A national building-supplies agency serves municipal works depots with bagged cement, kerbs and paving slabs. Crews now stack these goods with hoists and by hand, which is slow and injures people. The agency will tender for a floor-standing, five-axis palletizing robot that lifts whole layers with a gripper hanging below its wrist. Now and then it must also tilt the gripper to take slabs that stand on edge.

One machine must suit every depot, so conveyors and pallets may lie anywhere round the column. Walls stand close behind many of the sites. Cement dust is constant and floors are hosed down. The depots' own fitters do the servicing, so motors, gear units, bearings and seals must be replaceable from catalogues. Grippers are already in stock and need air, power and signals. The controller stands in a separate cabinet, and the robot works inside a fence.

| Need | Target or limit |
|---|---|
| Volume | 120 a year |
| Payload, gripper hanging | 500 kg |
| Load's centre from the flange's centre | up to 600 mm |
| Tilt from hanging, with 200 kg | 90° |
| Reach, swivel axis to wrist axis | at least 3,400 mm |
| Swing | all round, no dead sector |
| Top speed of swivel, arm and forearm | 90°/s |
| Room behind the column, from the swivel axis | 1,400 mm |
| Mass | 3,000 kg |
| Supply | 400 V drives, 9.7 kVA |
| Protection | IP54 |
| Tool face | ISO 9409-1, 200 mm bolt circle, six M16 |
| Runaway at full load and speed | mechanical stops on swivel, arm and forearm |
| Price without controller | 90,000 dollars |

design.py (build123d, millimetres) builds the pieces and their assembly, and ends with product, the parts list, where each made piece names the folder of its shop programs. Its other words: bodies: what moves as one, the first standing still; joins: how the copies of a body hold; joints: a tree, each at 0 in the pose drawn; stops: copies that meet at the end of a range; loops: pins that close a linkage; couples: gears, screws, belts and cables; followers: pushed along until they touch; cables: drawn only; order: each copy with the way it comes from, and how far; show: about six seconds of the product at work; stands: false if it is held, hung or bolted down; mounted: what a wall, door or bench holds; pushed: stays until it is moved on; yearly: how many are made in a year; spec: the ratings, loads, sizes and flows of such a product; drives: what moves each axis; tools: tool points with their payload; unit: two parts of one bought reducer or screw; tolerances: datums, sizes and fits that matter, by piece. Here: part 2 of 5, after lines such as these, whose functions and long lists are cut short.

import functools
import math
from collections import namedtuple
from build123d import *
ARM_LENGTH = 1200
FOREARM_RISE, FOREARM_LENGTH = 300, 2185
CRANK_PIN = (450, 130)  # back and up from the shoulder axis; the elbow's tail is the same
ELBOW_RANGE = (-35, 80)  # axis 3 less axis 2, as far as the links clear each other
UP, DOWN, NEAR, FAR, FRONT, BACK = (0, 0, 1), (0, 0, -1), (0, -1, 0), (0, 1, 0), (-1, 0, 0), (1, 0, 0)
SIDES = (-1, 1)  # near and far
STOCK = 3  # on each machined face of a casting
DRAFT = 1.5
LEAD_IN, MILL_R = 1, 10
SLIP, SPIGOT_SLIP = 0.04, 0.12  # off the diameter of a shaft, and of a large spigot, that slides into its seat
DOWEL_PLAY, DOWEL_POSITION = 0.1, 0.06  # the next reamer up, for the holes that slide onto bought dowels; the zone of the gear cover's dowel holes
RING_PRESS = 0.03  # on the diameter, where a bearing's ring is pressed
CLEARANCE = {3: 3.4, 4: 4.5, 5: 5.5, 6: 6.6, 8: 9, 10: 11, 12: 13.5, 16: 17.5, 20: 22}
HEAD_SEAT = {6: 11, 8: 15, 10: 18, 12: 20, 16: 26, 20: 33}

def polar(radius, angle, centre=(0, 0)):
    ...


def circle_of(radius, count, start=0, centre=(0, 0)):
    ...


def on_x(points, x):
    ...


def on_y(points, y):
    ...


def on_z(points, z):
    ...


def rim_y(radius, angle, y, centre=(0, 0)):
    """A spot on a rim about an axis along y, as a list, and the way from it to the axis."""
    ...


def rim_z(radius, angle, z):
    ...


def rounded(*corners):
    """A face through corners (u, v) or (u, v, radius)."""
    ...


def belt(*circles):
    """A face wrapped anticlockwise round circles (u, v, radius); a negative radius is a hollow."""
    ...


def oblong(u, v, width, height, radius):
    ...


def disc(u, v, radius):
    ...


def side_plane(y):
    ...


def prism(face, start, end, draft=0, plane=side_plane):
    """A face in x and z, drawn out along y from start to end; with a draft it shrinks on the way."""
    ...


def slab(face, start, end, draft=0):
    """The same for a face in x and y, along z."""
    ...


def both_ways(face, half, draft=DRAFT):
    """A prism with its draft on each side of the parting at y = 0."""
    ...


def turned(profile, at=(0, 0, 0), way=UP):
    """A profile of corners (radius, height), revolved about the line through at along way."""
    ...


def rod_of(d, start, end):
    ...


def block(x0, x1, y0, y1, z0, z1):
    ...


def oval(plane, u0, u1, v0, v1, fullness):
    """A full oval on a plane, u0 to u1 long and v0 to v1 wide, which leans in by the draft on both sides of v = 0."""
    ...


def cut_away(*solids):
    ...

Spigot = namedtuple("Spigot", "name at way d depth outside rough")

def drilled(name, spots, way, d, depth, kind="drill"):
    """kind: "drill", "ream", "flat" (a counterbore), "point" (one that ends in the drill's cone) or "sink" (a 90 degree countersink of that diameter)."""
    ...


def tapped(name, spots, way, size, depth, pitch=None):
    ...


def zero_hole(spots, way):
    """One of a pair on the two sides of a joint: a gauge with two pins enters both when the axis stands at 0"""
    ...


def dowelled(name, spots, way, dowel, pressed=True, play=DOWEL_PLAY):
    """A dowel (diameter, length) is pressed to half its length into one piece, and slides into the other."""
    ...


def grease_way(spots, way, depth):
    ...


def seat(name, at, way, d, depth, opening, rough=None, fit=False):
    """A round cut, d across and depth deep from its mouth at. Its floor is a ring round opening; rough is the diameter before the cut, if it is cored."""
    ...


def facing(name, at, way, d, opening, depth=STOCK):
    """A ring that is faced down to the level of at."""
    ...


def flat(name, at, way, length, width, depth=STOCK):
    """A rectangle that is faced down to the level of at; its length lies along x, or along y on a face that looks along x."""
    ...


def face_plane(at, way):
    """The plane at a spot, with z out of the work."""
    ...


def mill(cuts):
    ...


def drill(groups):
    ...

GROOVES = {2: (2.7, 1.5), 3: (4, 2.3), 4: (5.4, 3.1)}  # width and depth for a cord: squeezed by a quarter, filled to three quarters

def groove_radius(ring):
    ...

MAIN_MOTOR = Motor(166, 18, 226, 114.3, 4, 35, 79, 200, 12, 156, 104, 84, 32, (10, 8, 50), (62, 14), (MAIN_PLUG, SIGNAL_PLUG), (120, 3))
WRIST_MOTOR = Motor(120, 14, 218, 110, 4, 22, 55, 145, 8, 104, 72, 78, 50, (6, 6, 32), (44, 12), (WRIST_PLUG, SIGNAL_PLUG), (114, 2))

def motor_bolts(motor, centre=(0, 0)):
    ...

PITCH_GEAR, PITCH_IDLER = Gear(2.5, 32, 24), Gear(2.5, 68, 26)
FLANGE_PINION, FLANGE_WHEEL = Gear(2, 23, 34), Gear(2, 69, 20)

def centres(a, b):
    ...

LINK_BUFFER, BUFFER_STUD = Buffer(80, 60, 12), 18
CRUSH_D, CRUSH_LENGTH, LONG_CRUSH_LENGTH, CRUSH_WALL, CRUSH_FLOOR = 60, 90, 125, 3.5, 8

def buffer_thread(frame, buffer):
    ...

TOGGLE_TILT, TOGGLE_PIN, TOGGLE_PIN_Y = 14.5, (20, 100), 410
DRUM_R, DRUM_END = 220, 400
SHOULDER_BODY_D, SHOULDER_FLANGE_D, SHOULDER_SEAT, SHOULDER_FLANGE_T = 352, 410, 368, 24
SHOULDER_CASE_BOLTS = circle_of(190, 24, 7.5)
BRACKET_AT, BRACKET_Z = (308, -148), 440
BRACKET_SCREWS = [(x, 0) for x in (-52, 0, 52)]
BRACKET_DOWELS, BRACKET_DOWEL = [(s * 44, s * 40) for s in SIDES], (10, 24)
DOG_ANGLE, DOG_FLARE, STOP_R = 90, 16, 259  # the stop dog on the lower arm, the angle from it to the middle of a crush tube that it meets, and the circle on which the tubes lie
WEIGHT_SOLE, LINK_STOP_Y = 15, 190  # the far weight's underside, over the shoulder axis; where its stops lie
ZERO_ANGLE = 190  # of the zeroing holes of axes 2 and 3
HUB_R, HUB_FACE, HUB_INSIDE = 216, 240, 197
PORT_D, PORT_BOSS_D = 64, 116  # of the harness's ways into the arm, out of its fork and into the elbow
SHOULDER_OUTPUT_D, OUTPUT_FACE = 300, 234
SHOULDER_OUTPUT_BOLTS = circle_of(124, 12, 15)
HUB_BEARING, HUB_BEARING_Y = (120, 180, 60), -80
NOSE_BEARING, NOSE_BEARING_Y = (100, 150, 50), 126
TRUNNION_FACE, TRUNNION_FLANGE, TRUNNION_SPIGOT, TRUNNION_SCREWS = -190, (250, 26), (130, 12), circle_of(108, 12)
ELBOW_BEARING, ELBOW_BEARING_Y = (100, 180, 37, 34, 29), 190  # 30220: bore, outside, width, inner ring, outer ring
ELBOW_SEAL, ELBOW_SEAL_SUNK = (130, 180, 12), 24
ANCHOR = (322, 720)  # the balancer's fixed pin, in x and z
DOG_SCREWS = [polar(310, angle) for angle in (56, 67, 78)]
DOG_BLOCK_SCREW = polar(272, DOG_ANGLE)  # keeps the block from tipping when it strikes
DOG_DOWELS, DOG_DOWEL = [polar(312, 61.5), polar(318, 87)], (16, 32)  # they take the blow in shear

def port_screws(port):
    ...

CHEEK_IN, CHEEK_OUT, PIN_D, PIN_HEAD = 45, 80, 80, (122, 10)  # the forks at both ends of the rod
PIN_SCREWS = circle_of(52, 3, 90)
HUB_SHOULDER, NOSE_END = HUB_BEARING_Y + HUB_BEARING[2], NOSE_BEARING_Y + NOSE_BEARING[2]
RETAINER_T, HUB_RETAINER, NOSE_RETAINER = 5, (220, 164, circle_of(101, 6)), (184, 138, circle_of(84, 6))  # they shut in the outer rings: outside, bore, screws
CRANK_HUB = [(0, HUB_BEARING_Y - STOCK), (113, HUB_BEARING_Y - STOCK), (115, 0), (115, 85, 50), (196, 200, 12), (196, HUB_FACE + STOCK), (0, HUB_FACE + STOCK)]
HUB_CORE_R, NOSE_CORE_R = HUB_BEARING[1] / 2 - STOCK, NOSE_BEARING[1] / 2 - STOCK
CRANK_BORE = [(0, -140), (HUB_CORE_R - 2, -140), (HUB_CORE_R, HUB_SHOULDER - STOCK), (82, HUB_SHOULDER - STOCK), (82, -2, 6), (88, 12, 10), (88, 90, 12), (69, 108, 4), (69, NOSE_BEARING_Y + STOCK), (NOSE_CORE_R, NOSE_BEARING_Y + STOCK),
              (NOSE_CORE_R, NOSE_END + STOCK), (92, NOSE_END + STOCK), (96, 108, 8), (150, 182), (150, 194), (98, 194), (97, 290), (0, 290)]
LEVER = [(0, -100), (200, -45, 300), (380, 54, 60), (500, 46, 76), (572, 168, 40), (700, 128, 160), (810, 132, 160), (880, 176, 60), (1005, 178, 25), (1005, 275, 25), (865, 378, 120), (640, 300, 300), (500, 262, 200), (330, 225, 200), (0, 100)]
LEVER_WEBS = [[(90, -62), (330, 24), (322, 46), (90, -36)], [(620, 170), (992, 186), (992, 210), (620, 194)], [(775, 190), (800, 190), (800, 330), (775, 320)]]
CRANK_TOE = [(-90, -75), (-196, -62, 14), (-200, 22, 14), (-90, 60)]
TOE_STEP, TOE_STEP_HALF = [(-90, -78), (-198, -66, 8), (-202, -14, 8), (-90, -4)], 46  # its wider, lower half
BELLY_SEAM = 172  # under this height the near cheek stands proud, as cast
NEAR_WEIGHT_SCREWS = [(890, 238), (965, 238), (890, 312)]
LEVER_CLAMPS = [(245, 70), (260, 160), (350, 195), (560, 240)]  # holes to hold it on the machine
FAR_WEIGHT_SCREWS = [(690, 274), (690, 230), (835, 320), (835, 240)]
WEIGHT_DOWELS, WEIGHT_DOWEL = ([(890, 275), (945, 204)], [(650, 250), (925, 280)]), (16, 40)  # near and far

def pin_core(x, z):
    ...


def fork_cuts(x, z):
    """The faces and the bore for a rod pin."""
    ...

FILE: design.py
CRANK_CUTS = [
    facing("hub face", (0, HUB_FACE, 0), NEAR, 404, 180),
    seat("output register", (0, HUB_FACE, 0), NEAR, SHOULDER_OUTPUT_D, HUB_FACE - OUTPUT_FACE, 180, fit=True),
    facing("hub bearing face", (0, HUB_BEARING_Y, 0), FAR, HUB_RETAINER[0] + 16, 166),
    seat("hub bearing seat", (0, HUB_BEARING_Y, 0), FAR, HUB_BEARING[1] - RING_PRESS, HUB_BEARING[2], 160, 2 * HUB_CORE_R, fit=True),
    facing("nose bearing face", (0, NOSE_END, 0), NEAR, NOSE_RETAINER[0] + 4, 138),
    seat("nose bearing seat", (0, NOSE_END, 0), NEAR, NOSE_BEARING[1] - RING_PRESS, NOSE_BEARING[2], 134, 2 * NOSE_CORE_R, fit=True),
    *[flat("weight face", (808, s * CHEEK_OUT, (low + 390) / 2), (0, -s, 0), 424, 390 - low) for s, low in zip(SIDES, (BELLY_SEAM, 120))],
    *fork_cuts(*CRANK_PIN),
]
CRANK_HOLES = [
    *[drilled("clamping holes", on_y(LEVER_CLAMPS, s * (CHEEK_OUT + STOCK)), (0, -s, 0), 9, CHEEK_OUT - CHEEK_IN + 6) for s in SIDES],
    tapped("output screws", on_y(SHOULDER_OUTPUT_BOLTS, OUTPUT_FACE), NEAR, 20, 48),
    tapped("hub retainer screws", on_y(HUB_RETAINER[2], HUB_BEARING_Y), FAR, 6, 14),
    tapped("nose retainer screws", on_y(NOSE_RETAINER[2], NOSE_END), NEAR, 6, 14),
    tapped("pin screws", on_y([(CRANK_PIN[0] + x, CRANK_PIN[1] + z) for x, z in PIN_SCREWS], CHEEK_OUT), NEAR, 8, 18),
    drilled("near weight screws", on_y(NEAR_WEIGHT_SCREWS, -CHEEK_OUT), FAR, CLEARANCE[20], CHEEK_OUT - CHEEK_IN + 4),
    drilled("driver holes", on_y(NEAR_WEIGHT_SCREWS, CHEEK_OUT), NEAR, 34, CHEEK_OUT - CHEEK_IN + 4),
    tapped("far weight screws", on_y(FAR_WEIGHT_SCREWS, CHEEK_OUT), NEAR, 20, CHEEK_OUT - CHEEK_IN + 7),
    *[dowelled("weight dowels", on_y(spots, s * CHEEK_OUT), (0, -s, 0), WEIGHT_DOWEL) for s, spots in zip(SIDES, WEIGHT_DOWELS)],
    zero_hole(*rim_y(196, ZERO_ANGLE, 226)),
]


@functools.cache
def crank_body():
    with BuildPart() as crank:
        add(both_ways(rounded(*LEVER), CHEEK_OUT + STOCK))
        gap = block(60, 1100, -CHEEK_IN, CHEEK_IN, -200, 500)
        cut_away(gap - [prism(rounded(*web), -60, 60) for web in LEVER_WEBS])
        add([both_ways(rounded(*CRANK_TOE), 27), both_ways(rounded(*TOE_STEP), TOE_STEP_HALF)])
        add(turned(CRANK_HUB, way=FAR))
    return crank.part


def make_crank():
    with BuildPart() as crank:
        add(crank_body())
        cut_away(turned(CRANK_BORE, way=FAR), pin_core(*CRANK_PIN))
        mill(CRANK_CUTS)
        drill(CRANK_HOLES)
    return crank.part


# ---------------------------------------------------------------- Counterweights, about the shoulder axis
# Together they balance the forearm, the wrist and a third of the payload, so that axis 3 holds at most 7.5 kN m with the load on, and 5.0 the other way without it.
# Both are solid, and are cast in steel, which the foundry pours in thick sections
LOBE = [(648, 256, 35), (738, 0, 45), (1040, 158, 35), (1032, 326, 30), (862, 334, 60)]
LOBE_Y, LOBE_WIDEST, LOBE_ROUND = (-252, -460), -264, 26
LOBE_FACET = Plane((755, LOBE_Y[1], 295), z_dir=Vector(NEAR) + Vector(*on_y([polar(1, 110)], 0))).offset(-22)  # along its outer top edge
LOBE_BEVEL = [(-230, 262), (-230, -20), (-440, -20), (-425, 20, 200), (-262, 236, 100)]  # in y and z: the inner edge is eased for the balancer's bracket
BAR = [(862, 180, 14), (1022, 176, 24), (1018, 330, 24), (862, 362, 14)]
FAR_WEIGHT = [(606, 215, 30), (790, WEIGHT_SOLE, 40), (1130, WEIGHT_SOLE, 40), (1190, -105, 30), (1400, -105, 40), (1475, -50, 25), (1260, 95, 200), (956, 260, 60), (956, 444, 40), (846, 550, 30), (778, 550, 30), (606, 421, 30)]
FAR_WEIGHT_FACE = [(612, 218, 30), (792, WEIGHT_SOLE + 5, 40), (1133, WEIGHT_SOLE + 5, 40), (1193, -100, 30), (1398, -100, 40), (1466, -50, 25), (1257, 91, 200), (951, 258, 60), (951, 441, 40), (844, 545, 30), (786, 530, 120), (616, 392, 30)]  # eased toward the lever
FAR_WEIGHT_TAIL, FAR_WEIGHT_TAIL_Y = [(1110, 215, 30), (1110, -30, 40), (1165, -92, 40), (1425, -92, 40), (1482, -62, 25), (1482, 5, 25)], -175  # it reaches across behind the lever's end, and stays clear of the base's plugs while the crush tube folds
FAR_WEIGHT_RELIEF = [(560, 270), (896, 270, 30), (905, 590), (560, 590)]  # in x and y: the front, where metal would do little, is thinner
FAR_WEIGHT_Y, FAR_WEIGHT_SEAT = (CHEEK_OUT + 30, 555), 246  # from its widest outline to its end; the seats of its screws
FAR_WEIGHT_ROOF = Plane((850, CHEEK_OUT, 552), x_dir=(1, 0, -0.42), z_dir=(0.42, 0.42, 1))  # it falls to the back and to the far side
FAR_WEIGHT_PAD = (786, 290, 316, 166)
LIFTING_BAR_D, FAR_BAR_HOLE, TAIL_BAR_HOLE = 56, (1000, 120), (1260, -10)  # in x and z, and in x and y: cored through the far weight's two thickest places
TAIL_ROOT = 15  # how far the tail passes the widest outline
NEAR_BAR_HOLE, NEAR_BAR_DEPTH = Plane((945, -356, 108), x_dir=FAR, z_dir=(-0.46, 0, 0.89)), 135  # in the underside
ARM_STOP = Plane((683, LINK_STOP_Y, 479), x_dir=FAR, z_dir=(-0.6, 0, 0.8))  # the seat of the buffer that meets the lower arm's ear when the elbow closes too far
NEAR_EARS, FAR_EARS = [(1014, 131), (1051, 200), (1047, 280)], [(689, 107), (1000, 3), (1370, -112), (1050, 221)]  # to hold them on the machine
EAR_R, EAR_HALF = 24, 10


def clamping_ears(spots, y):
    return [Pos(0, y, 0) * both_ways(disc(x, z, EAR_R), EAR_HALF, 3) for x, z in spots]


def ear_holes(spots, y):
    return drilled("clamping holes", on_y(spots, y + EAR_HALF), NEAR, 10, 2 * EAR_HALF + 2)


def lobe_bevel():
    return Solid.make_loft([Plane.YZ.offset(x) * rounded(*[(y + shift, *rest) for y, *rest in LOBE_BEVEL]).outer_wire() for x, shift in ((630, -8), (860, 60), (1060, 130))], ruled=True)


def far_bar_holes():
    return [prism(disc(*FAR_BAR_HOLE, LIFTING_BAR_D / 2), CHEEK_OUT - 30, FAR_WEIGHT_Y[1] + 30), slab(disc(*TAIL_BAR_HOLE, LIFTING_BAR_D / 2), -230, 190)]


def near_bar_hole():
    return NEAR_BAR_HOLE * turned([(0, -20), (LIFTING_BAR_D / 2 + 8, -20), (LIFTING_BAR_D / 2, NEAR_BAR_DEPTH, 12), (0, NEAR_BAR_DEPTH)])


@functools.cache
def near_weight_body():
    with BuildPart() as weight:
        add([prism(rounded(*LOBE), LOBE_WIDEST, y, DRAFT) for y in LOBE_Y])
        fillet(weight.edges().group_by(Axis.Y)[0], LOBE_ROUND)
        split(bisect_by=LOBE_FACET, keep=Keep.BOTTOM)
        add(prism(rounded(*BAR), LOBE_WIDEST - 6, -CHEEK_OUT + STOCK, DRAFT))
        add(clamping_ears(NEAR_EARS, LOBE_WIDEST))
    return weight.part


NEAR_WEIGHT_CUTS = [flat("lever face", (940, -CHEEK_OUT, 268), NEAR, 180, 204)]
NEAR_WEIGHT_HOLES = [
    ear_holes(NEAR_EARS, LOBE_WIDEST),
    tapped("lever screws", on_y(NEAR_WEIGHT_SCREWS, -CHEEK_OUT), NEAR, 20, 34),
    dowelled("dowel holes", on_y(WEIGHT_DOWELS[0], -CHEEK_OUT), NEAR, WEIGHT_DOWEL, pressed=False),
    tapped("lifting eye", [(800, -300, 312)], DOWN, 20, 30),
]


def make_near_weight():
    with BuildPart() as weight:
        add(near_weight_body())
        cut_away(lobe_bevel(), near_bar_hole())
        mill(NEAR_WEIGHT_CUTS)
        drill(NEAR_WEIGHT_HOLES)
    return weight.part


FAR_WEIGHT_CUTS = [flat("lever face", (FAR_WEIGHT_PAD[0], CHEEK_OUT, FAR_WEIGHT_PAD[1]), FAR, FAR_WEIGHT_PAD[2] + 14, FAR_WEIGHT_PAD[3] + 14)]
FAR_WEIGHT_HOLES = [
    ear_holes(FAR_EARS, FAR_WEIGHT_Y[0]),
    drilled("lever screw seats", on_y(FAR_WEIGHT_SCREWS, FAR_WEIGHT_RELIEF[0][1]), NEAR, HEAD_SEAT[20], FAR_WEIGHT_RELIEF[0][1] - FAR_WEIGHT_SEAT, "flat"),
    drilled("lever screws", on_y(FAR_WEIGHT_SCREWS, CHEEK_OUT), FAR, CLEARANCE[20], FAR_WEIGHT_SEAT - CHEEK_OUT + 6),
    dowelled("dowel holes", on_y(WEIGHT_DOWELS[1], CHEEK_OUT), FAR, WEIGHT_DOWEL, pressed=False),
    tapped("lifting eye", [(1100, 200, 180)], on_y([polar(-1, 61.5)], 0)[0], 20, 34),
    buffer_thread(ARM_STOP, LINK_BUFFER),
]


@functools.cache
def far_weight_casting():
    with BuildPart() as weight:
        add(prism(rounded(*FAR_WEIGHT), *FAR_WEIGHT_Y, DRAFT))
        fillet(weight.edges().group_by(Axis.Y)[-1], 14)
        add(Solid.make_loft([side_plane(FAR_WEIGHT_Y[0]) * rounded(*FAR_WEIGHT).outer_wire(), side_plane(CHEEK_OUT + STOCK) * rounded(*FAR_WEIGHT_FACE).outer_wire()], ruled=True))
        split(bisect_by=FAR_WEIGHT_ROOF, keep=Keep.BOTTOM)
        cut_away(slab(rounded(*FAR_WEIGHT_RELIEF), -100, 600))
        tail = prism(rounded(*FAR_WEIGHT_TAIL), FAR_WEIGHT_Y[0], FAR_WEIGHT_TAIL_Y, DRAFT)
        add([tail.fillet(14, tail.edges().group_by(Axis.Y)[0]), prism(rounded(*FAR_WEIGHT_TAIL), FAR_WEIGHT_Y[0], FAR_WEIGHT_Y[0] + TAIL_ROOT, DRAFT)])
        add(prism(oblong(*FAR_WEIGHT_PAD, 26), CHEEK_OUT + STOCK, CHEEK_OUT - STOCK, 10))
        add([prism(disc(0, 0, 46), -8, 0, 30, ARM_STOP.offset), *clamping_ears(FAR_EARS, FAR_WEIGHT_Y[0])])
    return weight.part


def make_far_weight():
    with BuildPart() as weight:
        add(far_weight_casting())
        cut_away(*far_bar_holes())
        mill(FAR_WEIGHT_CUTS)
        drill(FAR_WEIGHT_HOLES)
    return weight.part


# ---------------------------------------------------------------- Link rod, from its lower pin
EYE_R, EYE_HALF = 76, 42
ROD_BEARING, ROD_BEARING_Y = (60, 110, 23.75, 22, 19), 6  # 30212
ROD_SEAL = (80, 110, 10)
ROD_SHANK, ROD_HALF = [(-48, 40), (48, 40), (48, 700, 2000), (62, ARM_LENGTH - 150), (-62, ARM_LENGTH - 150), (-48, 700, 2000)], 26
ROD_FORK = [(-58, ARM_LENGTH - 185), (58, ARM_LENGTH - 185), (58, ARM_LENGTH - 85, 30), (100, ARM_LENGTH - 40, 60), (100, ARM_LENGTH + 94, 75), (-92, ARM_LENGTH + 94, 22), (-92, ARM_LENGTH - 90, 30)]
ROD_SLOT = 135
ROD_TAPPINGS = [(0, z) for z in (250, 298, 388, 436, 640, 830, 880, 975)]
ROD_BUMP = (-66, ARM_LENGTH - 52, 20)  # x, z and radius of the boss on the near cheek
EYE_PORTS = (20, -60)  # angles of the grease nipple and the outlet in an eye


def eye_cuts(x, z, across=2 * EYE_R):
    """Both faces and bearing seats of an eye that carries a pair of taper roller bearings."""
    return [cut for s in SIDES for cut in (
        facing("eye face", (x, s * EYE_HALF, z), (0, -s, 0), across + 8, 96),
        seat("bearing seat", (x, s * EYE_HALF, z), (0, -s, 0), ROD_BEARING[1] - RING_PRESS, EYE_HALF - ROD_BEARING_Y, 92, fit=True))]


def eye_holes(x, z):
    return [holes for angle in EYE_PORTS for holes in grease_way(*rim_y(EYE_R, angle, 0, (x, z)), 31)]


def eye_boss(x, z):
    half = EYE_HALF + STOCK
    return turned([(0, -half), (EYE_R - 1.5, -half), (EYE_R, 0), (EYE_R - 1.5, half), (0, half)], (x, 0, z), FAR)


def eye_bore(x, z):
    return turned([(0, -70), (47.5, -70), (49, 0), (47.5, 70), (0, 70)], (x, 0, z), FAR)


ROD_CUTS = [
    *eye_cuts(0, 0),
    *fork_cuts(0, ARM_LENGTH),
]
ROD_HOLES = [
    tapped("dress pack holes", on_y(ROD_TAPPINGS, -ROD_HALF - 5), FAR, 10, 2 * ROD_HALF + 9),
    tapped("pin screws", on_y([(x, ARM_LENGTH + z) for x, z in PIN_SCREWS], CHEEK_OUT), NEAR, 8, 18),
    *eye_holes(0, 0),
]


@functools.cache
def rod_body():
    with BuildPart() as rod:
        add(both_ways(rounded(*ROD_FORK), CHEEK_OUT + STOCK))
        top, wide = ARM_LENGTH + 110, CHEEK_OUT + STOCK + 1
        yoke = [(ROD_HALF - 4, ARM_LENGTH - 190), (wide, ARM_LENGTH - 112, 20), (wide, top)]
        add(prism(rounded(*yoke, *[(-c[0], *c[1:]) for c in yoke[::-1]]), -110, 110, plane=Plane.YZ.offset), mode=Mode.INTERSECT)
        add(both_ways(rounded(*ROD_SHANK), ROD_HALF, 5))
        slot = [(-CHEEK_IN, top), (-CHEEK_IN, ARM_LENGTH - ROD_SLOT, 14), (CHEEK_IN, ARM_LENGTH - ROD_SLOT, 14), (CHEEK_IN, top)]
        cut_away(prism(rounded(*slot), -110, 110, plane=Plane.YZ.offset))
        add([eye_boss(0, 0), prism(disc(*ROD_BUMP), -CHEEK_OUT, -CHEEK_OUT - 9, 20), *[prism(disc(x, z, 14), 1 - ROD_HALF, -ROD_HALF - 5, 15) for x, z in ROD_TAPPINGS]])
    return rod.part


def make_link_rod():
    with BuildPart() as rod:
        add(rod_body())
        cut_away(eye_bore(0, 0), pin_core(0, ARM_LENGTH))
        mill(ROD_CUTS)
        drill(ROD_HOLES)
    return rod.part


# ---------------------------------------------------------------- Elbow housing, about the elbow axis
ROOT_FACE, ROOT_R, ROOT_SPIGOT = -245, 208, 312  # the face that the forearm is bolted to
ROOT_BOLTS = [polar(180, angle) for angle in (-33, -12, 9, 30, 51, 104, 125, 146, 167, 188, 209)]  # from behind, clear of the spine
ROOT_DOWEL_AT, ROOT_DOWEL = polar(184, 270), (12, 32)  # it sets the roll of the forearm
COLLAR_LENGTH = 110
COLLAR = [(0, 7 + STOCK), (ROOT_SPIGOT / 2 + STOCK, 7 + STOCK), (ROOT_SPIGOT / 2 + STOCK, STOCK), (218, STOCK), (218, -62, 8), (204, -68), (202, -COLLAR_LENGTH - 2, 6), (0, -COLLAR_LENGTH - 2)]
COLLAR_BORE = [(0, 60), (138, 60), (138, -14), (162, -36), (164, -86), (158, -92), (0, -92)]
BOAT_ROWS = [(-10, -96, 100, 140, 4), (40, -140, 190, 148, 3.2), (100, -190, 285, 154, 2.6), (168, -215, 338, 156, 2.4)]  # z, front, back, half width, fullness
BOAT_WALL, ELBOW_HUB_R, ELBOW_HUB_FACE = 20, 104, 156
SPINE = [(-150, 140), (340, 140), (372, 165, 30), (318, 290, 250), (175, 440, 300), (-30, 502, 400), (-150, 496)]
SPINE_Y, SPINE_RIM = (22, 44), (-8, 78)
SPINE_PADS = [(92, 372, 110), (112, 280, 64)]  # x, z, length
CABLE_DOME = (-78, FOREARM_RISE - 62)  # y, z
COLLAR_WAY, COLLAR_WAY_D = ((-95, 0, 85), (-205, 0, 215)), 104  # for the harness, from the boat into the collar
TAIL = [(200, 64), (300, 88, 60), (405, 100), (450, 70), (450, 200), (300, 222, 100), (200, 150)]
ELBOW_PIN_SCREWS = circle_of(32, 6)
ELBOW_SOCKET, FORK_SWING = 14, 134
ELBOW_PORT_TURN = sum(ELBOW_RANGE) / 2  # the port looks at the fork's grommet in the middle of the elbow's range
ELBOW_PORT = face_plane(*on_y([polar(ELBOW_HUB_R + 2, ELBOW_PORT_TURN - 90)], -45), *on_y([polar(1, ELBOW_PORT_TURN + 90)], 0))
EYE_EARS = (40, 200)  # by which the vises hold it
SPINE_CLAMPS = [(200, 250), (200, 330), (10, 340), (10, 420)]  # holes to hold it on the machine
ELBOW_CUTS = [
    facing("spigot end", (ROOT_FACE - 7, 0, FOREARM_RISE), BACK, ROOT_SPIGOT + 12, 270),
    Spigot("forearm spigot", (ROOT_FACE - 7, 0, FOREARM_RISE), BACK, ROOT_SPIGOT - SPIGOT_SLIP, 7, 444, ROOT_SPIGOT + 2 * STOCK),
    *[cut for s in SIDES for cut in (
        facing("hub face", (0, s * ELBOW_HUB_FACE, 0), (0, -s, 0), 2 * ELBOW_HUB_R + 8, 0),
        seat("pin socket", (0, s * ELBOW_HUB_FACE, 0), (0, -s, 0), ELBOW_BEARING[0], ELBOW_SOCKET, 0, fit=True))],
    *eye_cuts(*CRANK_PIN, EYE_EARS[1]),
]
ELBOW_HOLES = [
    drilled("forearm screws", on_x([(y, FOREARM_RISE + z) for y, z in ROOT_BOLTS], ROOT_FACE), BACK, CLEARANCE[16], COLLAR_LENGTH + 4),
    drilled("forearm screw seats", on_x([(y, FOREARM_RISE + z) for y, z in ROOT_BOLTS], ROOT_FACE + COLLAR_LENGTH + 4), FRONT, HEAD_SEAT[16], 4, "flat"),
    *[tapped("pin screws", on_y(ELBOW_PIN_SCREWS, s * (ELBOW_HUB_FACE - ELBOW_SOCKET)), (0, -s, 0), 12, 22) for s in SIDES],
    tapped("valve mounting holes", on_y([(x + s * (length / 2 - 14), z) for x, z, length in SPINE_PADS for s in SIDES], SPINE_Y[0] - 12), FAR, 10, 40),
    drilled("clamping holes", on_y(SPINE_CLAMPS, SPINE_Y[0]), FAR, 9, SPINE_Y[1] - SPINE_Y[0] + 4),
    dowelled("forearm dowel", [(ROOT_FACE, ROOT_DOWEL_AT[0], FOREARM_RISE + ROOT_DOWEL_AT[1])], BACK, ROOT_DOWEL),
    port_screws(ELBOW_PORT),
    *eye_holes(*CRANK_PIN),
    tapped("dress pack hole", [(ROOT_FACE + 34, -218, FOREARM_RISE)], FAR, 10, 16),
]


def boat(wall=0):
    rows = [(z - 2 * wall * (z > 150), x0 + wall * 1.3, x1 - wall * 1.9, half - wall, n) for z, x0, x1, half, n in BOAT_ROWS]
    return Solid.make_loft([oval(Plane.XY.offset(z), x0, x1, -half, half, n) for z, x0, x1, half, n in rows])


@functools.cache
def elbow_hollow():
    """The cable way through the elbow housing."""
    with BuildPart() as room:
        add(boat(BOAT_WALL))
        add(rod_of(2 * (ELBOW_HUB_R - BOAT_WALL), (0, -110, 0), (0, 110, 0)))
        cut_away(*[rod_of(150, (0, s * 112, 0), (0, s * 170, 0)) for s in SIDES])
        add(turned(COLLAR_BORE, (ROOT_FACE, 0, FOREARM_RISE), FRONT))
        add(rod_of(COLLAR_WAY_D, *COLLAR_WAY))
        add(rod_of(90, (ROOT_FACE + 80, *CABLE_DOME), (ROOT_FACE + COLLAR_LENGTH + 108, *CABLE_DOME)))
        add(ELBOW_PORT * rod_of(PORT_D, (0, 0, -46), (0, 0, 24)))
    return room.part


@functools.cache
def elbow_body():
    with BuildPart() as housing:
        add(boat())
        cut_away(slab(Face(oval(Plane.XY, -190, 300, -136, 136, 2.4)), BOAT_ROWS[-1][0] - BOAT_WALL, 200))
        half = ELBOW_HUB_FACE + STOCK
        add(turned([(0, -half), (ELBOW_HUB_R - 4, -half), (ELBOW_HUB_R, 0), (ELBOW_HUB_R - 4, half), (0, half)], way=FAR))
        add([turned(COLLAR, (ROOT_FACE, 0, FOREARM_RISE), FRONT), prism(disc(0, 0, PORT_BOSS_D / 2 + 1), -26, 0, 2, ELBOW_PORT.offset)])
        add(rod_of(COLLAR_WAY_D + 2 * BOAT_WALL, *COLLAR_WAY) & block(-150, 0, -100, 100, 130, FOREARM_RISE))
        spine = rounded(*SPINE)
        add(prism(spine, *SPINE_Y))
        rim = prism(spine, *SPINE_RIM) - prism(Pos(-14, -18) * spine + Pos(-14, -40) * spine, -50, 100)
        add(rim)
        add([prism(oblong(x, z, length, 26, 12), SPINE_Y[0] - 12, SPINE_Y[1]) for x, z, length in SPINE_PADS])
        add(turned([(0, -10), (64, -10), (64, 96), (70, 98), (70, 118, 6), (54, 120), (52, 140, 8), (0, 140)], (ROOT_FACE + COLLAR_LENGTH, *CABLE_DOME), BACK))
        add(slab(oblong(ROOT_FACE + 36, 0, 44, 150, 8), FOREARM_RISE + 190, FOREARM_RISE + 222))
        cut_away(*[prism(disc(*CRANK_PIN, FORK_SWING), s * 110, s * (CHEEK_IN - 6), DRAFT) for s in SIDES])
        add(both_ways(rounded(*TAIL), 28))
        add([eye_boss(*CRANK_PIN), both_ways(oblong(*CRANK_PIN, *EYE_EARS, 14), EYE_HALF + STOCK)])
    return housing.part


def make_elbow_housing():
    with BuildPart() as housing:
        add(elbow_body())
        cut_away(elbow_hollow(), eye_bore(*CRANK_PIN))
        mill(ELBOW_CUTS)
        drill(ELBOW_HOLES)
    return housing.part


# ---------------------------------------------------------------- Forearm, from the wrist centre
TUBE_R, TUBE_WALL = 137, 15  # A356, heat-treated to T6 before it is machined
FOREARM_END = FOREARM_LENGTH + ROOT_FACE
TUBE_START, CONE_START, CONE_END = 560, 1690, 1850

NECK_ROWS = [(110, 136, 136, 215, 2.8), (240, 146, 142, 205, 2.6), (360, 156, 150, 178, 2.3), (470, 149, 147, 150, 2.1), (TUBE_START + 30, TUBE_R - 2, TUBE_R - 2, TUBE_R - 2, 2)]  # x, half height, reach to the near and the far side, fullness
CASE_R, CASE_Y, PITCH_MOTOR_X = 178, (92, 240), 2 * centres(PITCH_GEAR, PITCH_IDLER)
CASE_OUTLINE = [(0, 0, CASE_R), (178, -250, -114), (PITCH_MOTOR_X + 25, 0, 146), (178, 250, -114)]
GEAR_ROOM = [(0, 0, 152), (178, -250, -138), (PITCH_MOTOR_X + 25, 0, 120), (178, 250, -138)]
SCOOP = [(-260, CASE_Y[0]), (222, CASE_Y[0], 130), (380, -25, 500), (528, -170), (528, -300), (-260, -300)]
NECK_WALL = 25  # the open scoop carries the load's twist; it thins out into the tube's wall
NECK_ROOM = [(PITCH_MOTOR_X - 72, 90, 50), (420, 190), (700, 190)]  # half of its outline in x and z, rounded where the scoop's flanks meet the gear case
PITCH_BODY_D, PITCH_FLANGE_D, PITCH_SEAT, PITCH_BACK = 260, 298, 160, 184
PITCH_CASE_BOLTS = circle_of(140, 24, 7.5)  # by friction alone they carry 9.1 kN m at the least preload, against a peak of 7.0
PITCH_CASE_DOWELS, PITCH_CASE_DOWEL = [polar(140, 90)], (10, 30)  # the pilot centres the case, and one dowel clocks it
PITCH_MOTOR_Y = 165
ZERO_PAD = [(138, -14, 5), (206, -10, 5), (162, 52, 5)]  # in y and z, on the front of the case
PAD_X, PAD_SIZE, PAD_FACE, PAD_COVER_T, PAD_BLEND = (658, 1556), (256, 164, 58), 154, 5, 8
PAD_SCREWS = [(a * 92, b * 58) for a in SIDES for b in SIDES]
PITCH_COVER_SCREWS = [polar(165, angle) for angle in (70, 125, 180, 235, 290)] + [polar(133, angle, (PITCH_MOTOR_X + 25, 0)) for angle in (-85, -30, 30, 85)]
PITCH_DOWELS, DOWEL = [polar(166, 152), polar(134, 0, (PITCH_MOTOR_X + 25, 0))], (6, 20, 12)  # they locate the cover, which carries the idler: diameter, length, depth in the forearm
FOREARM_CUTS = [
    facing("root face", (FOREARM_END, 0, 0), FRONT, 2 * ROOT_R + 10, 270),
    seat("root register", (FOREARM_END, 0, 0), FRONT, ROOT_SPIGOT, 9, 270, fit=True),
    flat("cover face", (119, CASE_Y[1], 0), NEAR, 606, 366),
    seat("reducer flange recess", (0, PITCH_BACK + 6, 0), NEAR, PITCH_FLANGE_D + 2, PITCH_BACK + 6 - PITCH_SEAT, 250, PITCH_FLANGE_D + 2 - 2 * STOCK),
    seat("reducer seat", (0, PITCH_SEAT, 0), NEAR, PITCH_BODY_D, 40, PITCH_BODY_D - 2 * STOCK, fit=True),
    seat("motor face", (PITCH_MOTOR_X, PITCH_MOTOR_Y - STOCK, 0), FAR, 174, STOCK, 96),
    seat("motor pilot", (PITCH_MOTOR_X, PITCH_MOTOR_Y, 0), FAR, WRIST_MOTOR.pilot, 6, 92, fit=True),
    *[flat("cover pad", (x, s * PAD_FACE, 0), (0, -s, 0), PAD_SIZE[0] + 14, PAD_SIZE[1] + 14) for x in PAD_X for s in SIDES],
]
FOREARM_HOLES = [
    tapped("root screws", on_x(ROOT_BOLTS, FOREARM_END), FRONT, 16, 44),
    dowelled("root dowel", on_x([ROOT_DOWEL_AT], FOREARM_END), FRONT, ROOT_DOWEL, pressed=False),
    tapped("reducer screws", on_y(PITCH_CASE_BOLTS, PITCH_SEAT), NEAR, 10, 29),
    dowelled("reducer dowel", on_y(PITCH_CASE_DOWELS, PITCH_SEAT), NEAR, PITCH_CASE_DOWEL),
    tapped("motor screws", on_y(motor_bolts(WRIST_MOTOR, (PITCH_MOTOR_X, 0)), PITCH_MOTOR_Y), FAR, 8, 18),
    drilled("gear cover dowels", on_y(PITCH_DOWELS, CASE_Y[1]), NEAR, DOWEL[0], DOWEL[2], "ream"),
    tapped("gear cover screws", on_y(PITCH_COVER_SCREWS, CASE_Y[1]), NEAR, 6, 16),
    *[tapped("cover screws", on_y([(x + u, z) for x in PAD_X for u, z in PAD_SCREWS], s * PAD_FACE), (0, -s, 0), 5, 14) for s in SIDES],
    tapped("dress pack hole", [(FOREARM_END - 19, -ROOT_R, 0)], FAR, 10, 16),
    zero_hole(*rim_y(CASE_R + 3, 180, 160)),
]


def neck(wall=0):
    across = lambda x: Plane((x, 0, 0), x_dir=UP, z_dir=FRONT)
    return Solid.make_loft([oval(across(x), wall - high, high - wall, wall - near, far - wall, n) for x, high, near, far, n in NECK_ROWS])


@functools.cache
def forearm_body():
    with BuildPart() as body:
        add(turned([(0, 400), (TUBE_R, 400), (TUBE_R, CONE_START, 90), (ROOT_R, CONE_END, 25), (ROOT_R, FOREARM_END + STOCK), (0, FOREARM_END + STOCK)], way=BACK))
        add([prism(oblong(x, 0, PAD_SIZE[0] + 6, PAD_SIZE[1] + 6, PAD_SIZE[2] + 3), s * 80, s * (PAD_FACE + STOCK), 2) for x in PAD_X for s in SIDES])
        fillet(body.edges(Select.NEW), PAD_BLEND)
        add(neck())
        add(prism(belt(*CASE_OUTLINE), 0, CASE_Y[1] + STOCK, 1.05))
        add(prism(rounded(*ZERO_PAD), 14 - CASE_R, -CASE_R - 3, 5, Plane.YZ.offset))
        cut_away(slab(rounded(*SCOOP), -230, 230))
    return body.part


@functools.cache
def forearm_room():
    inside = TUBE_R - TUBE_WALL
    with BuildPart() as room:
        add(neck(NECK_WALL) & prism(rounded(*NECK_ROOM, *[(x, -z, *rest) for x, z, *rest in NECK_ROOM[::-1]]), -200, PITCH_MOTOR_Y - STOCK))
        add(turned([(0, 420), (inside, 420), (inside, CONE_START + 5, 90), (184, CONE_END, 20), (184, FOREARM_END - 62), (160, FOREARM_END - 48), (156, FOREARM_END - 30), (140, FOREARM_END - 22), (140, FOREARM_END + 70), (0, FOREARM_END + 70)], way=BACK))
        add(rod_of(176, (PITCH_MOTOR_X, 40, 0), (PITCH_MOTOR_X, PITCH_MOTOR_Y - STOCK, 0)))
        land, recess = PITCH_BODY_D / 2 - STOCK, PITCH_FLANGE_D / 2 + 1 - STOCK
        add(turned([(0, 60), (156, 60), (156, CASE_Y[0] + 6), (140, CASE_Y[0] + 12), (140, 116), (land, 126), (land, PITCH_SEAT + STOCK), (recess, PITCH_SEAT + STOCK), (recess, 200), (0, 200)], way=FAR))
        add(prism(belt(*GEAR_ROOM), PITCH_BACK + 6, CASE_Y[1] + 40))
        add(rod_of(94, (PITCH_MOTOR_X, 150, 0), (PITCH_MOTOR_X, 200, 0)))
        for s in SIDES:
            add(prism(rounded((150, s * 84, 4), (160, s * 128, 4), (112, s * 136, 4)), 60, CASE_Y[0] + 36))
            for x in PAD_X:
                add(prism(oblong(x, 0, 170, 84, 38), s * 90, s * (PAD_FACE + 40), 1.2))
    return room.part


def make_forearm():
    with BuildPart() as forearm:
        add(forearm_body())
        cut_away(forearm_room())
        mill(FOREARM_CUTS)
        drill(FOREARM_HOLES)
    return forearm.part


# ---------------------------------------------------------------- Wrist body, about the wrist centre
DISC_R, DISC_Y = 150, (50, 90)
PITCH_OUTPUT_D, PITCH_OUTPUT_FACE = 214, 85
PITCH_OUTPUT_BOLTS = circle_of(86, 12, 15)
WRIST_R, WRIST_FLOOR, WRIST_BOTTOM = 140, -195, -265
WRIST_SIDE = [(-170, WRIST_BOTTOM - STOCK), (170, WRIST_BOTTOM - STOCK), (170, -193), (DISC_Y[1] - 1, -189), (DISC_Y[1] - 1, 10), (DISC_Y[0] + 20, 10), (28, -130, 160), (-62, WRIST_FLOOR, 60), (-170, WRIST_FLOOR)]  # in y and z
WRIST_RELIEF = [(6, -183), (150, -260), (150, -60), (84, -150)]  # clears the forearm at the ends of the swing
MOTOR_RELIEF = [(129, 20), (129, -168, 40), (WRIST_R + 1, -205), (WRIST_R + 1, 20)]  # a flat on each flank clears the pitch motor there, so that in an overrun the castings meet first
FLANGE_MOTOR_ANGLE, FLANGE_MOTOR_Z = -72, -150
FLANGE_MOTOR_AT = polar(centres(FLANGE_PINION, FLANGE_WHEEL), FLANGE_MOTOR_ANGLE)
MOTOR_PLATE, MOTOR_PLATE_T, MOTOR_PLINTH = 128, 24, 108  # the motor stands on a plate that overhangs its plinth
FLANGE_SPIGOT_D, FLANGE_SPIGOT_H, GEAR_ROOF = 200, 12, -215
FLANGE_CASE_BOLTS = circle_of(123, 12, FLANGE_MOTOR_ANGLE + 15)
TOOL_SLEEVE_D, TOOL_BORE, SLEEVE_SEAL = 60, 50, (60, 80, 8)
PINION_BEARING, PINION_BEARING_Z = (40, 68, 15), -210  # 6008, close behind the flange pinion's teeth
FLANGE_ZERO_ANGLE = 18
WRIST_CUTS = [
    facing("disc face", (0, DISC_Y[1], 0), NEAR, 2 * DISC_R + 6, 0),
    seat("output register", (0, DISC_Y[1], 0), NEAR, PITCH_OUTPUT_D, DISC_Y[1] - PITCH_OUTPUT_FACE, 0, fit=True),
    facing("reducer face", (0, 0, WRIST_BOTTOM), UP, 2 * WRIST_R + 8, 170),
    seat("reducer seat", (0, 0, WRIST_BOTTOM), UP, FLANGE_SPIGOT_D, FLANGE_SPIGOT_H + 1, 170, fit=True),
    seat("seal seat", (0, 0, GEAR_ROOF), UP, SLEEVE_SEAL[1], SLEEVE_SEAL[2] + 1, 62, fit=True),
    flat("motor face", (*FLANGE_MOTOR_AT, FLANGE_MOTOR_Z), DOWN, 136, 136),
    seat("motor pilot", (*FLANGE_MOTOR_AT, FLANGE_MOTOR_Z), DOWN, WRIST_MOTOR.pilot, 6, 52, fit=True),
    seat("pinion bearing seat", (*FLANGE_MOTOR_AT, FLANGE_MOTOR_Z - 6), DOWN, PINION_BEARING[1] - RING_PRESS / 2, FLANGE_MOTOR_Z - 6 - PINION_BEARING_Z, 54, fit=True),
]
FLOOR_PORTS, PORT_FACE = [polar(56, angle) for angle in (40, 150, 195)], WRIST_FLOOR + 14  # grease nipple, vent and drain
WRIST_HOLES = [
    tapped("output screws", on_y(PITCH_OUTPUT_BOLTS, PITCH_OUTPUT_FACE), NEAR, 12, 22),
    tapped("reducer screws", on_z(FLANGE_CASE_BOLTS, WRIST_BOTTOM), UP, 10, 22),
    tapped("motor screws", on_z(motor_bolts(WRIST_MOTOR, FLANGE_MOTOR_AT), FLANGE_MOTOR_Z), DOWN, 8, 18),
    tapped("grease ports", on_z(FLOOR_PORTS, PORT_FACE), DOWN, 10, PORT_FACE - GEAR_ROOF + 3, 1),
    tapped("disc holes", on_y([polar(112, angle) for angle in (155, 173)], DISC_Y[0]), FAR, 8, 14),
    zero_hole(*rim_y(DISC_R, 180, DISC_Y[1] - 9)),
    zero_hole(*rim_z(WRIST_R, FLANGE_ZERO_ANGLE, WRIST_BOTTOM + 14)),
]


@functools.cache
def wrist_block():
    with BuildPart() as wrist:
        add(rod_of(2 * WRIST_R, (0, 0, WRIST_BOTTOM - STOCK), (0, 0, 20)))
        add(prism(rounded(*WRIST_SIDE), -200, 200, plane=Plane.YZ.offset), mode=Mode.INTERSECT)
        cut_away(slab(rounded((-118, -150), (118, -150), (118, DISC_Y[0] + 1, 50), (-118, DISC_Y[0] + 1, 50)) & disc(0, 0, 122), WRIST_FLOOR, 30))
        cut_away(*[prism(rounded(*[(s * x, z) for x, z in WRIST_RELIEF]), 145, DISC_Y[1] - 10, DRAFT) for s in SIDES])
        cut_away(*[prism(rounded(*[(s * x, *rest) for x, *rest in MOTOR_RELIEF]), -WRIST_R, WRIST_R) for s in SIDES])
        add(turned([(0, DISC_Y[0]), (124, DISC_Y[0], 6), (DISC_R, DISC_Y[0] + 18, 8), (DISC_R - 1, DISC_Y[1] + STOCK), (0, DISC_Y[1] + STOCK)], way=FAR))
        add(slab(oblong(*FLANGE_MOTOR_AT, MOTOR_PLINTH, MOTOR_PLINTH, 8), WRIST_FLOOR - 12, FLANGE_MOTOR_Z))
        add(slab(oblong(*FLANGE_MOTOR_AT, MOTOR_PLATE, MOTOR_PLATE, 8), FLANGE_MOTOR_Z - MOTOR_PLATE_T, FLANGE_MOTOR_Z + STOCK))
        add(slab(oblong(-6, -6, 136, 118, 14), WRIST_FLOOR - 5, PORT_FACE))
    return wrist.part


@functools.cache
def wrist_room():
    """The cored room of the flange gears."""
    room = turned([(0, WRIST_BOTTOM - 40), (88, WRIST_BOTTOM - 40), (90, GEAR_ROOF, 6), (32, GEAR_ROOF), (32, -120), (0, -120)])
    return room + rod_of(54, (*FLANGE_MOTOR_AT, WRIST_BOTTOM + 16), (*FLANGE_MOTOR_AT, -120))


def make_wrist_body():
    with BuildPart() as wrist:
        add(wrist_block())
        cut_away(wrist_room())
        mill(WRIST_CUTS)
        drill(WRIST_HOLES)
    return wrist.part


# ---------------------------------------------------------------- Shoulder cap, from its rim
CAP_RELIEF = 0.5  # the rim stands clear of the drum, so that the screws clamp the reducer's flange alone
CAP_R, CAP_SPIGOT, CAP_FACE, CAP_PAD, CAP_SCREW_SEAT = 213, DRUM_END + CAP_RELIEF - SHOULDER_SEAT - SHOULDER_FLANGE_T, 30, 46, 14
CAP_ROOF, CAP_REGISTER = 8, (322, 6)  # it is centred on the reducer's own pilot, of that diameter and height
CAP_PROFILE = [(53, CAP_ROOF), (155, CAP_ROOF, 5), (158, -CAP_SPIGOT - STOCK), (CAP_R, -CAP_SPIGOT - STOCK), (CAP_R + 0.5, CAP_ROOF), (CAP_R, CAP_FACE, 20), (166, CAP_FACE, 4), (160, CAP_FACE + 6, 4), (53.5, CAP_FACE + 6)]
CAP_RING = (336, 4)
CAP_GROOVE_R, CAP_GROOVE = groove_radius(CAP_RING), GROOVES[CAP_RING[1]]
CAP_PORTS = [(0, 128), (0, -128)]  # grease nipple and drain
CAP_CUTS = [
    facing("reducer face", (0, 0, -CAP_SPIGOT), UP, 2 * CAP_R + 6, 312),
    Spigot("spigot", (0, 0, -CAP_SPIGOT), UP, SHOULDER_FLANGE_D - 1, CAP_SPIGOT, 2 * CAP_R + 6, 2 * CAP_R + 2),
    seat("reducer register", (0, 0, -CAP_SPIGOT), UP, CAP_REGISTER[0], CAP_REGISTER[1] + 1, 312, fit=True),
    seat("motor pilot", (0, 0, CAP_ROOF), UP, MAIN_MOTOR.pilot, CAP_PAD - CAP_ROOF + 1, MAIN_MOTOR.pilot - 2 * STOCK, fit=True),
    flat("motor face", (0, 0, CAP_PAD), DOWN, 192, 192),
]
CAP_LEAD_IN = drilled("motor pilot", [(0, 0, CAP_PAD)], DOWN, MAIN_MOTOR.pilot + 2 * LEAD_IN, 0, "sink")
CAP_HOLES = [
    drilled("case screws", on_z(SHOULDER_CASE_BOLTS, CAP_FACE), DOWN, CLEARANCE[12], CAP_FACE + CAP_SPIGOT + 6),
    drilled("case screw seats", on_z(SHOULDER_CASE_BOLTS, CAP_FACE), DOWN, HEAD_SEAT[12], CAP_FACE - CAP_SCREW_SEAT, "flat"),
    tapped("motor screws", on_z(motor_bolts(MAIN_MOTOR), CAP_PAD), DOWN, 12, 22),
    tapped("grease ports", on_z(CAP_PORTS, CAP_FACE + 6), DOWN, 10, CAP_FACE + 2, 1),
]


@functools.cache
def cap_casting():
    with BuildPart() as cap:
        add(turned(CAP_PROFILE))
        with BuildSketch(Plane.XY.offset(CAP_FACE)):
            RectangleRounded(186, 186, 14)
        extrude(amount=CAP_PAD + STOCK - CAP_FACE, taper=3)
        cut_away(turned([(0, 0), (53, 0), (54.5, 60), (0, 60)]))
    return cap.part


def make_shoulder_cap():
    outside, (width, depth) = CAP_GROOVE_R, CAP_GROOVE
    with BuildPart() as cap:
        add(cap_casting())
        mill(CAP_CUTS)
        with BuildSketch(Plane.XY.offset(-CAP_SPIGOT)):
            Circle(outside)
            Circle(outside - width, mode=Mode.SUBTRACT)
        extrude(amount=depth, mode=Mode.SUBTRACT)
        drill([*CAP_HOLES, CAP_LEAD_IN])
    return cap.part


# ---------------------------------------------------------------- Balancer bracket, from the middle of its foot
EAR_IN, EAR_OUT, BRACKET_FOOT_T = 30, 60, 35
EAR_AT = (ANCHOR[0] - BRACKET_AT[0], ANCHOR[1] - BRACKET_Z)
EAR_OUTLINE = [(-57, 14, 17), (57, 14, 17), (150, 150, -112), (*EAR_AT, 60), (-148, 170, -112)]
ANCHOR_D, ANCHOR_HEAD, ANCHOR_SCREWS = 50, (84, 8), circle_of(34, 3, 90)
BRACKET_CUTS = [
    flat("foot", (0, 0, 0), UP, 160, 2 * EAR_OUT + 8),
    *[facing("pin face", (EAR_AT[0], s * EAR_OUT, EAR_AT[1]), (0, -s, 0), ANCHOR_HEAD[0] + 14, 0) for s in SIDES],
    seat("anchor bore", (EAR_AT[0], -EAR_OUT, EAR_AT[1]), FAR, ANCHOR_D, 2 * EAR_OUT + STOCK, ANCHOR_D - 1, fit=True),
]
BRACKET_HOLES = [
    drilled("foot screws", on_z(BRACKET_SCREWS, BRACKET_FOOT_T), DOWN, CLEARANCE[20], BRACKET_FOOT_T + 6),
    dowelled("dowel holes", on_z(BRACKET_DOWELS, 0), UP, BRACKET_DOWEL, pressed=False),
    tapped("anchor screws", on_y([(EAR_AT[0] + x, EAR_AT[1] + z) for x, z in ANCHOR_SCREWS], -EAR_OUT), FAR, 6, 16),
]


@functools.cache
def bracket_casting():
    with BuildPart() as bracket:
        add(both_ways(belt(*EAR_OUTLINE), EAR_OUT - 2, 1.1))
        add([prism(disc(*EAR_AT, ANCHOR_HEAD[0] / 2 + 4), s * (EAR_OUT - 4), s * (EAR_OUT + STOCK), 10) for s in SIDES])
        cut_away(prism(oblong(0, BRACKET_FOOT_T + 200, 2 * EAR_IN, 400, 8), -120, 120, plane=Plane.YZ.offset))
        cut_away(prism(oblong(4, 120, 36, 90, 16), -EAR_OUT, -EAR_OUT + 11, 5))
    return bracket.part


def make_balancer_bracket():
    with BuildPart() as bracket:
        add(bracket_casting())
        mill(BRACKET_CUTS)
        drill(BRACKET_HOLES)
    return bracket.part


# ---------------------------------------------------------------- Stop dog, on the lower arm's hub face
DOG_TURN, DOG_PLATE_T, DOG_HEIGHT = 18, 15, 80  # it is drawn turned, to lie along x
DOG_BLOCK = [(*polar(-side * CRUSH_LENGTH / 2, DOG_ANGLE + DOG_TURN + side * DOG_FLARE + 90, polar(out, DOG_ANGLE + DOG_TURN + side * DOG_FLARE)), 4)
             for out, side in ((228, 1), (228, -1), (296, -1), (296, 1))]  # its flanks meet the crush tubes squarely
DOG_PLATE = [(*polar(radius, angle + DOG_TURN), r) for radius, angle, r in ((292, 51, 12), (334, 51, 12), (340, 66, 200), (340, 81, 200), (336, 93, 10), (262, 93, 6), (262, 87, 6))] + [(*polar(290, 83 + DOG_TURN), 12), (*polar(292, 67 + DOG_TURN), 200)]
DOG_SPOTS, DOG_DOWEL_SPOTS, (DOG_BLOCK_SPOT,) = [[polar(math.hypot(x, z), math.degrees(math.atan2(z, x)) + DOG_TURN) for x, z in spots] for spots in (DOG_SCREWS, DOG_DOWELS, [DOG_BLOCK_SCREW])]
DOG_BLOCK_GRIP = 52
DOG_GATE = polar(266, DOG_ANGLE + DOG_TURN)
DOG_CUTS = [flat("underside", (-4, 280, 0), UP, 280, 140), facing("top", (*DOG_GATE, DOG_HEIGHT), DOWN, 106, 0)]
DOG_HOLES = [
    drilled("screw seats", on_z(DOG_SPOTS, DOG_PLATE_T + 2), DOWN, HEAD_SEAT[20], 2, "flat"),
    drilled("screws", on_z(DOG_SPOTS, DOG_PLATE_T), DOWN, CLEARANCE[20], DOG_PLATE_T + 2),
    drilled("block screw", on_z([DOG_BLOCK_SPOT], DOG_HEIGHT), DOWN, CLEARANCE[20], DOG_HEIGHT + 2),
    drilled("block screw seat", on_z([DOG_BLOCK_SPOT], DOG_HEIGHT), DOWN, HEAD_SEAT[20], DOG_HEIGHT - DOG_BLOCK_GRIP, "flat"),
    drilled("dowel holes", on_z(DOG_DOWEL_SPOTS, DOG_PLATE_T + 2), DOWN, DOG_DOWEL[0] + DOWEL_PLAY, DOG_PLATE_T + 5, "ream"),
]


@functools.cache
def dog_casting():
    with BuildPart() as dog:
        add([slab(rounded(*DOG_PLATE), -STOCK, DOG_PLATE_T + 2, 2), slab(rounded(*DOG_BLOCK), -STOCK, DOG_HEIGHT + STOCK, 1.1)])
    return dog.part


def make_stop_dog():
    with BuildPart() as dog:
        add(dog_casting())
        mill(DOG_CUTS)
        drill(DOG_HOLES)
    return dog.part


# ---------------------------------------------------------------- Turned pieces: (radius, z) outside from the first end to the second, and inside
Lathework = namedtuple("Lathework", "outside inside holes")
# The inner rings slide onto the trunnion, on which the load stands still; its end plate clamps them and their spacer against the shoulder
HUB_JOURNAL_R, NOSE_JOURNAL_R, TRUNNION_SPIGOT_R = (HUB_BEARING[0] - SLIP / 2) / 2, (NOSE_BEARING[0] - SLIP / 2) / 2, (TRUNNION_SPIGOT[0] - SPIGOT_SLIP) / 2
HUB_SPACER_LENGTH, HUB_SPACER_FLOOR = NOSE_BEARING_Y - HUB_SHOULDER, 10
END_PLATE, END_PLATE_SCREWS = (114, 12), circle_of(28, 4, 45)
TRUNNION_SHOULDER, TRUNNION_SEAT_END, TRUNNION_STEP, TRUNNION_END = [y - TRUNNION_FACE for y in (HUB_BEARING_Y, HUB_SHOULDER + 6, NOSE_BEARING_Y - HUB_SPACER_FLOOR - 1, NOSE_END - 0.5)]
TRUNNION = Lathework(
    [(TRUNNION_SPIGOT_R - 1, -TRUNNION_SPIGOT[1]), (TRUNNION_SPIGOT_R, 1 - TRUNNION_SPIGOT[1]), (TRUNNION_SPIGOT_R, 0), (TRUNNION_FLANGE[0] / 2, 0), (TRUNNION_FLANGE[0] / 2, TRUNNION_FLANGE[1]),
     (94, TRUNNION_FLANGE[1]), (90, TRUNNION_FLANGE[1] + 4), (90, TRUNNION_SHOULDER - 24), (69, TRUNNION_SHOULDER - 4), (69, TRUNNION_SHOULDER), (HUB_JOURNAL_R, TRUNNION_SHOULDER), (HUB_JOURNAL_R, TRUNNION_SEAT_END), (59.5, TRUNNION_SEAT_END + 2),
     (59.5, TRUNNION_STEP - 6), (57, TRUNNION_STEP), (NOSE_JOURNAL_R, TRUNNION_STEP), (NOSE_JOURNAL_R, TRUNNION_END - 4), (NOSE_JOURNAL_R - 2, TRUNNION_END)], [],
    [drilled("screws", on_z(TRUNNION_SCREWS, 0), UP, CLEARANCE[16], TRUNNION_FLANGE[1] + 6), tapped("end plate screws", on_z(END_PLATE_SCREWS, TRUNNION_END), DOWN, 12, 26)])
HUB_SPACER = Lathework(
    [(65, 0), (65, HUB_SPACER_LENGTH - 9), (57, HUB_SPACER_LENGTH - 3), (57, HUB_SPACER_LENGTH)],
    [(61, 0), (60.1, 0.9), (60.1, HUB_SPACER_LENGTH - HUB_SPACER_FLOOR), (50.1, HUB_SPACER_LENGTH - HUB_SPACER_FLOOR), (50.1, HUB_SPACER_LENGTH)], [])
TOGGLE_PIN_R, TOGGLE_PRESS_R, TOGGLE_PRESS_LENGTH = (TOGGLE_PIN[0] - SLIP) / 2, (TOGGLE_PIN[0] + 0.04) / 2, 24  # it is tight in the outer wall alone, and is drawn to change the lever
STOP_LEVER_PIN = Lathework(
    [(TOGGLE_PIN_R - 1, 0), (TOGGLE_PIN_R, 2), (TOGGLE_PIN_R, TOGGLE_PIN[1] - TOGGLE_PRESS_LENGTH - 1), (TOGGLE_PRESS_R, TOGGLE_PIN[1] - TOGGLE_PRESS_LENGTH), (TOGGLE_PRESS_R, TOGGLE_PIN[1] - 1), (TOGGLE_PRESS_R - 1, TOGGLE_PIN[1])], [],
    [tapped("puller thread", [(0, 0, TOGGLE_PIN[1])], DOWN, 10, 14)])
CRUSH_R = CRUSH_D / 2
CRUSH_TUBE, LONG_CRUSH_TUBE = [Lathework(  # its mouth is thinned, so that the first fold starts there without a peak
    [(CRUSH_R, 0), (CRUSH_R, length - 12), (CRUSH_R - CRUSH_WALL / 2, length)],
    [(CLEARANCE[20] / 2, 0), (CLEARANCE[20] / 2, CRUSH_FLOOR), (CRUSH_R - CRUSH_WALL, CRUSH_FLOOR), (CRUSH_R - CRUSH_WALL, length)], []) for length in (CRUSH_LENGTH, LONG_CRUSH_LENGTH)]
SEAL_NOSE = (3.5, 10)  # the lead-in of a shaft that enters a lip seal from its spring side, ISO 6194: off the radius, and its length
ELBOW_PIN_FOOT = ELBOW_HUB_FACE - ELBOW_SOCKET + 0.5  # clear of the floor: its screws clamp the cone and the spacer on the hub
ELBOW_PIN_HEAD = ELBOW_BEARING_Y + ELBOW_BEARING[2] - ELBOW_PIN_FOOT
ELBOW_PIN_LENGTH, ELBOW_PIN_GRIP = ELBOW_PIN_HEAD + 33, 101
JOURNAL_R, SEAL_TRACK_R = (ELBOW_BEARING[0] - SLIP) / 2, ELBOW_SEAL[0] / 2
ELBOW_PIN = Lathework(
    [(JOURNAL_R - 1, 0), (JOURNAL_R, 1), (JOURNAL_R, ELBOW_PIN_HEAD), (SEAL_TRACK_R, ELBOW_PIN_HEAD), (SEAL_TRACK_R, ELBOW_PIN_LENGTH - SEAL_NOSE[1]), (SEAL_TRACK_R - SEAL_NOSE[0], ELBOW_PIN_LENGTH)], [],
    [drilled("screws", on_z(ELBOW_PIN_SCREWS, ELBOW_PIN_LENGTH), DOWN, CLEARANCE[12], ELBOW_PIN_LENGTH + 2),
     drilled("screw seats", on_z(ELBOW_PIN_SCREWS, ELBOW_PIN_LENGTH), DOWN, HEAD_SEAT[12], ELBOW_PIN_LENGTH - ELBOW_PIN_GRIP, "flat"),
     tapped("puller thread", [(0, 0, ELBOW_PIN_LENGTH)], DOWN, 16, 24)])
INNER_SEAL = (125, 160, 13)
SPACER_LENGTH = ELBOW_BEARING_Y + ELBOW_BEARING[2] - ELBOW_BEARING[3] - ELBOW_HUB_FACE  # ground to suit the fork, it sets the bearings' preload
ELBOW_SPACER = Lathework(
    [(INNER_SEAL[0] / 2 - SEAL_NOSE[0], 0), (INNER_SEAL[0] / 2, SEAL_NOSE[1]), (INNER_SEAL[0] / 2, SPACER_LENGTH - 6), (57, SPACER_LENGTH - 3), (57, SPACER_LENGTH)],
    [(51, 0), (50.1, 0.9), (50.1, SPACER_LENGTH - 0.9), (51, SPACER_LENGTH)], [])
CONE_BACK = ROD_BEARING_Y + ROD_BEARING[2]
CONE_GAP = 2 * (CONE_BACK - ROD_BEARING[3])  # ground to suit the eye, it sets the bearings' preload
CONE_SPACER_R = 34.5  # at its ends, which bear on the cones below their cages
CONE_COLLAR_R, CONE_COLLAR = 46.5, 4  # it stays 4 behind the cups, and lies in the eye, within reach of the pin's nose, until the pin lifts it
CONE_NECK = (CONE_GAP - CONE_COLLAR) / 2
CONE_SPACER = Lathework(
    [(CONE_SPACER_R, 0), (CONE_SPACER_R, CONE_NECK), (CONE_COLLAR_R, CONE_NECK), (CONE_COLLAR_R, CONE_GAP - CONE_NECK), (CONE_SPACER_R, CONE_GAP - CONE_NECK), (CONE_SPACER_R, CONE_GAP)],
    [(30.6, 0), (30.1, 0.5), (30.1, CONE_GAP - 0.5), (30.6, CONE_GAP)], [])
ROD_PIN_END, BUSH_WALL = -48, 30  # in y
ROD_PIN_LENGTH, ROD_JOURNAL_R, PIN_R = CHEEK_OUT - ROD_PIN_END, (ROD_BEARING[0] - SLIP / 2) / 2, (PIN_D - SLIP) / 2  # the cones slide on, and the draw screw clamps them
ROD_PIN = Lathework(
    [(ROD_JOURNAL_R - 3, 0), (ROD_JOURNAL_R, 8), (ROD_JOURNAL_R, CONE_BACK - ROD_PIN_END), (PIN_R - 2, CONE_BACK - ROD_PIN_END), (PIN_R, CONE_BACK - ROD_PIN_END + 3), (PIN_R, ROD_PIN_LENGTH),
     (PIN_HEAD[0] / 2, ROD_PIN_LENGTH), (PIN_HEAD[0] / 2, ROD_PIN_LENGTH + PIN_HEAD[1] - 1), (PIN_HEAD[0] / 2 - 1, ROD_PIN_LENGTH + PIN_HEAD[1])], [],
    [drilled("screws", on_z(PIN_SCREWS, ROD_PIN_LENGTH + PIN_HEAD[1]), DOWN, CLEARANCE[8], PIN_HEAD[1] + 2), tapped("draw screw", [(0, 0, 0)], UP, 16, 30),
     tapped("puller thread", [(0, 0, ROD_PIN_LENGTH + PIN_HEAD[1])], DOWN, 16, 24)])
BUSH_LENGTH, BUSH_SEAT = CHEEK_OUT - CONE_BACK, 17
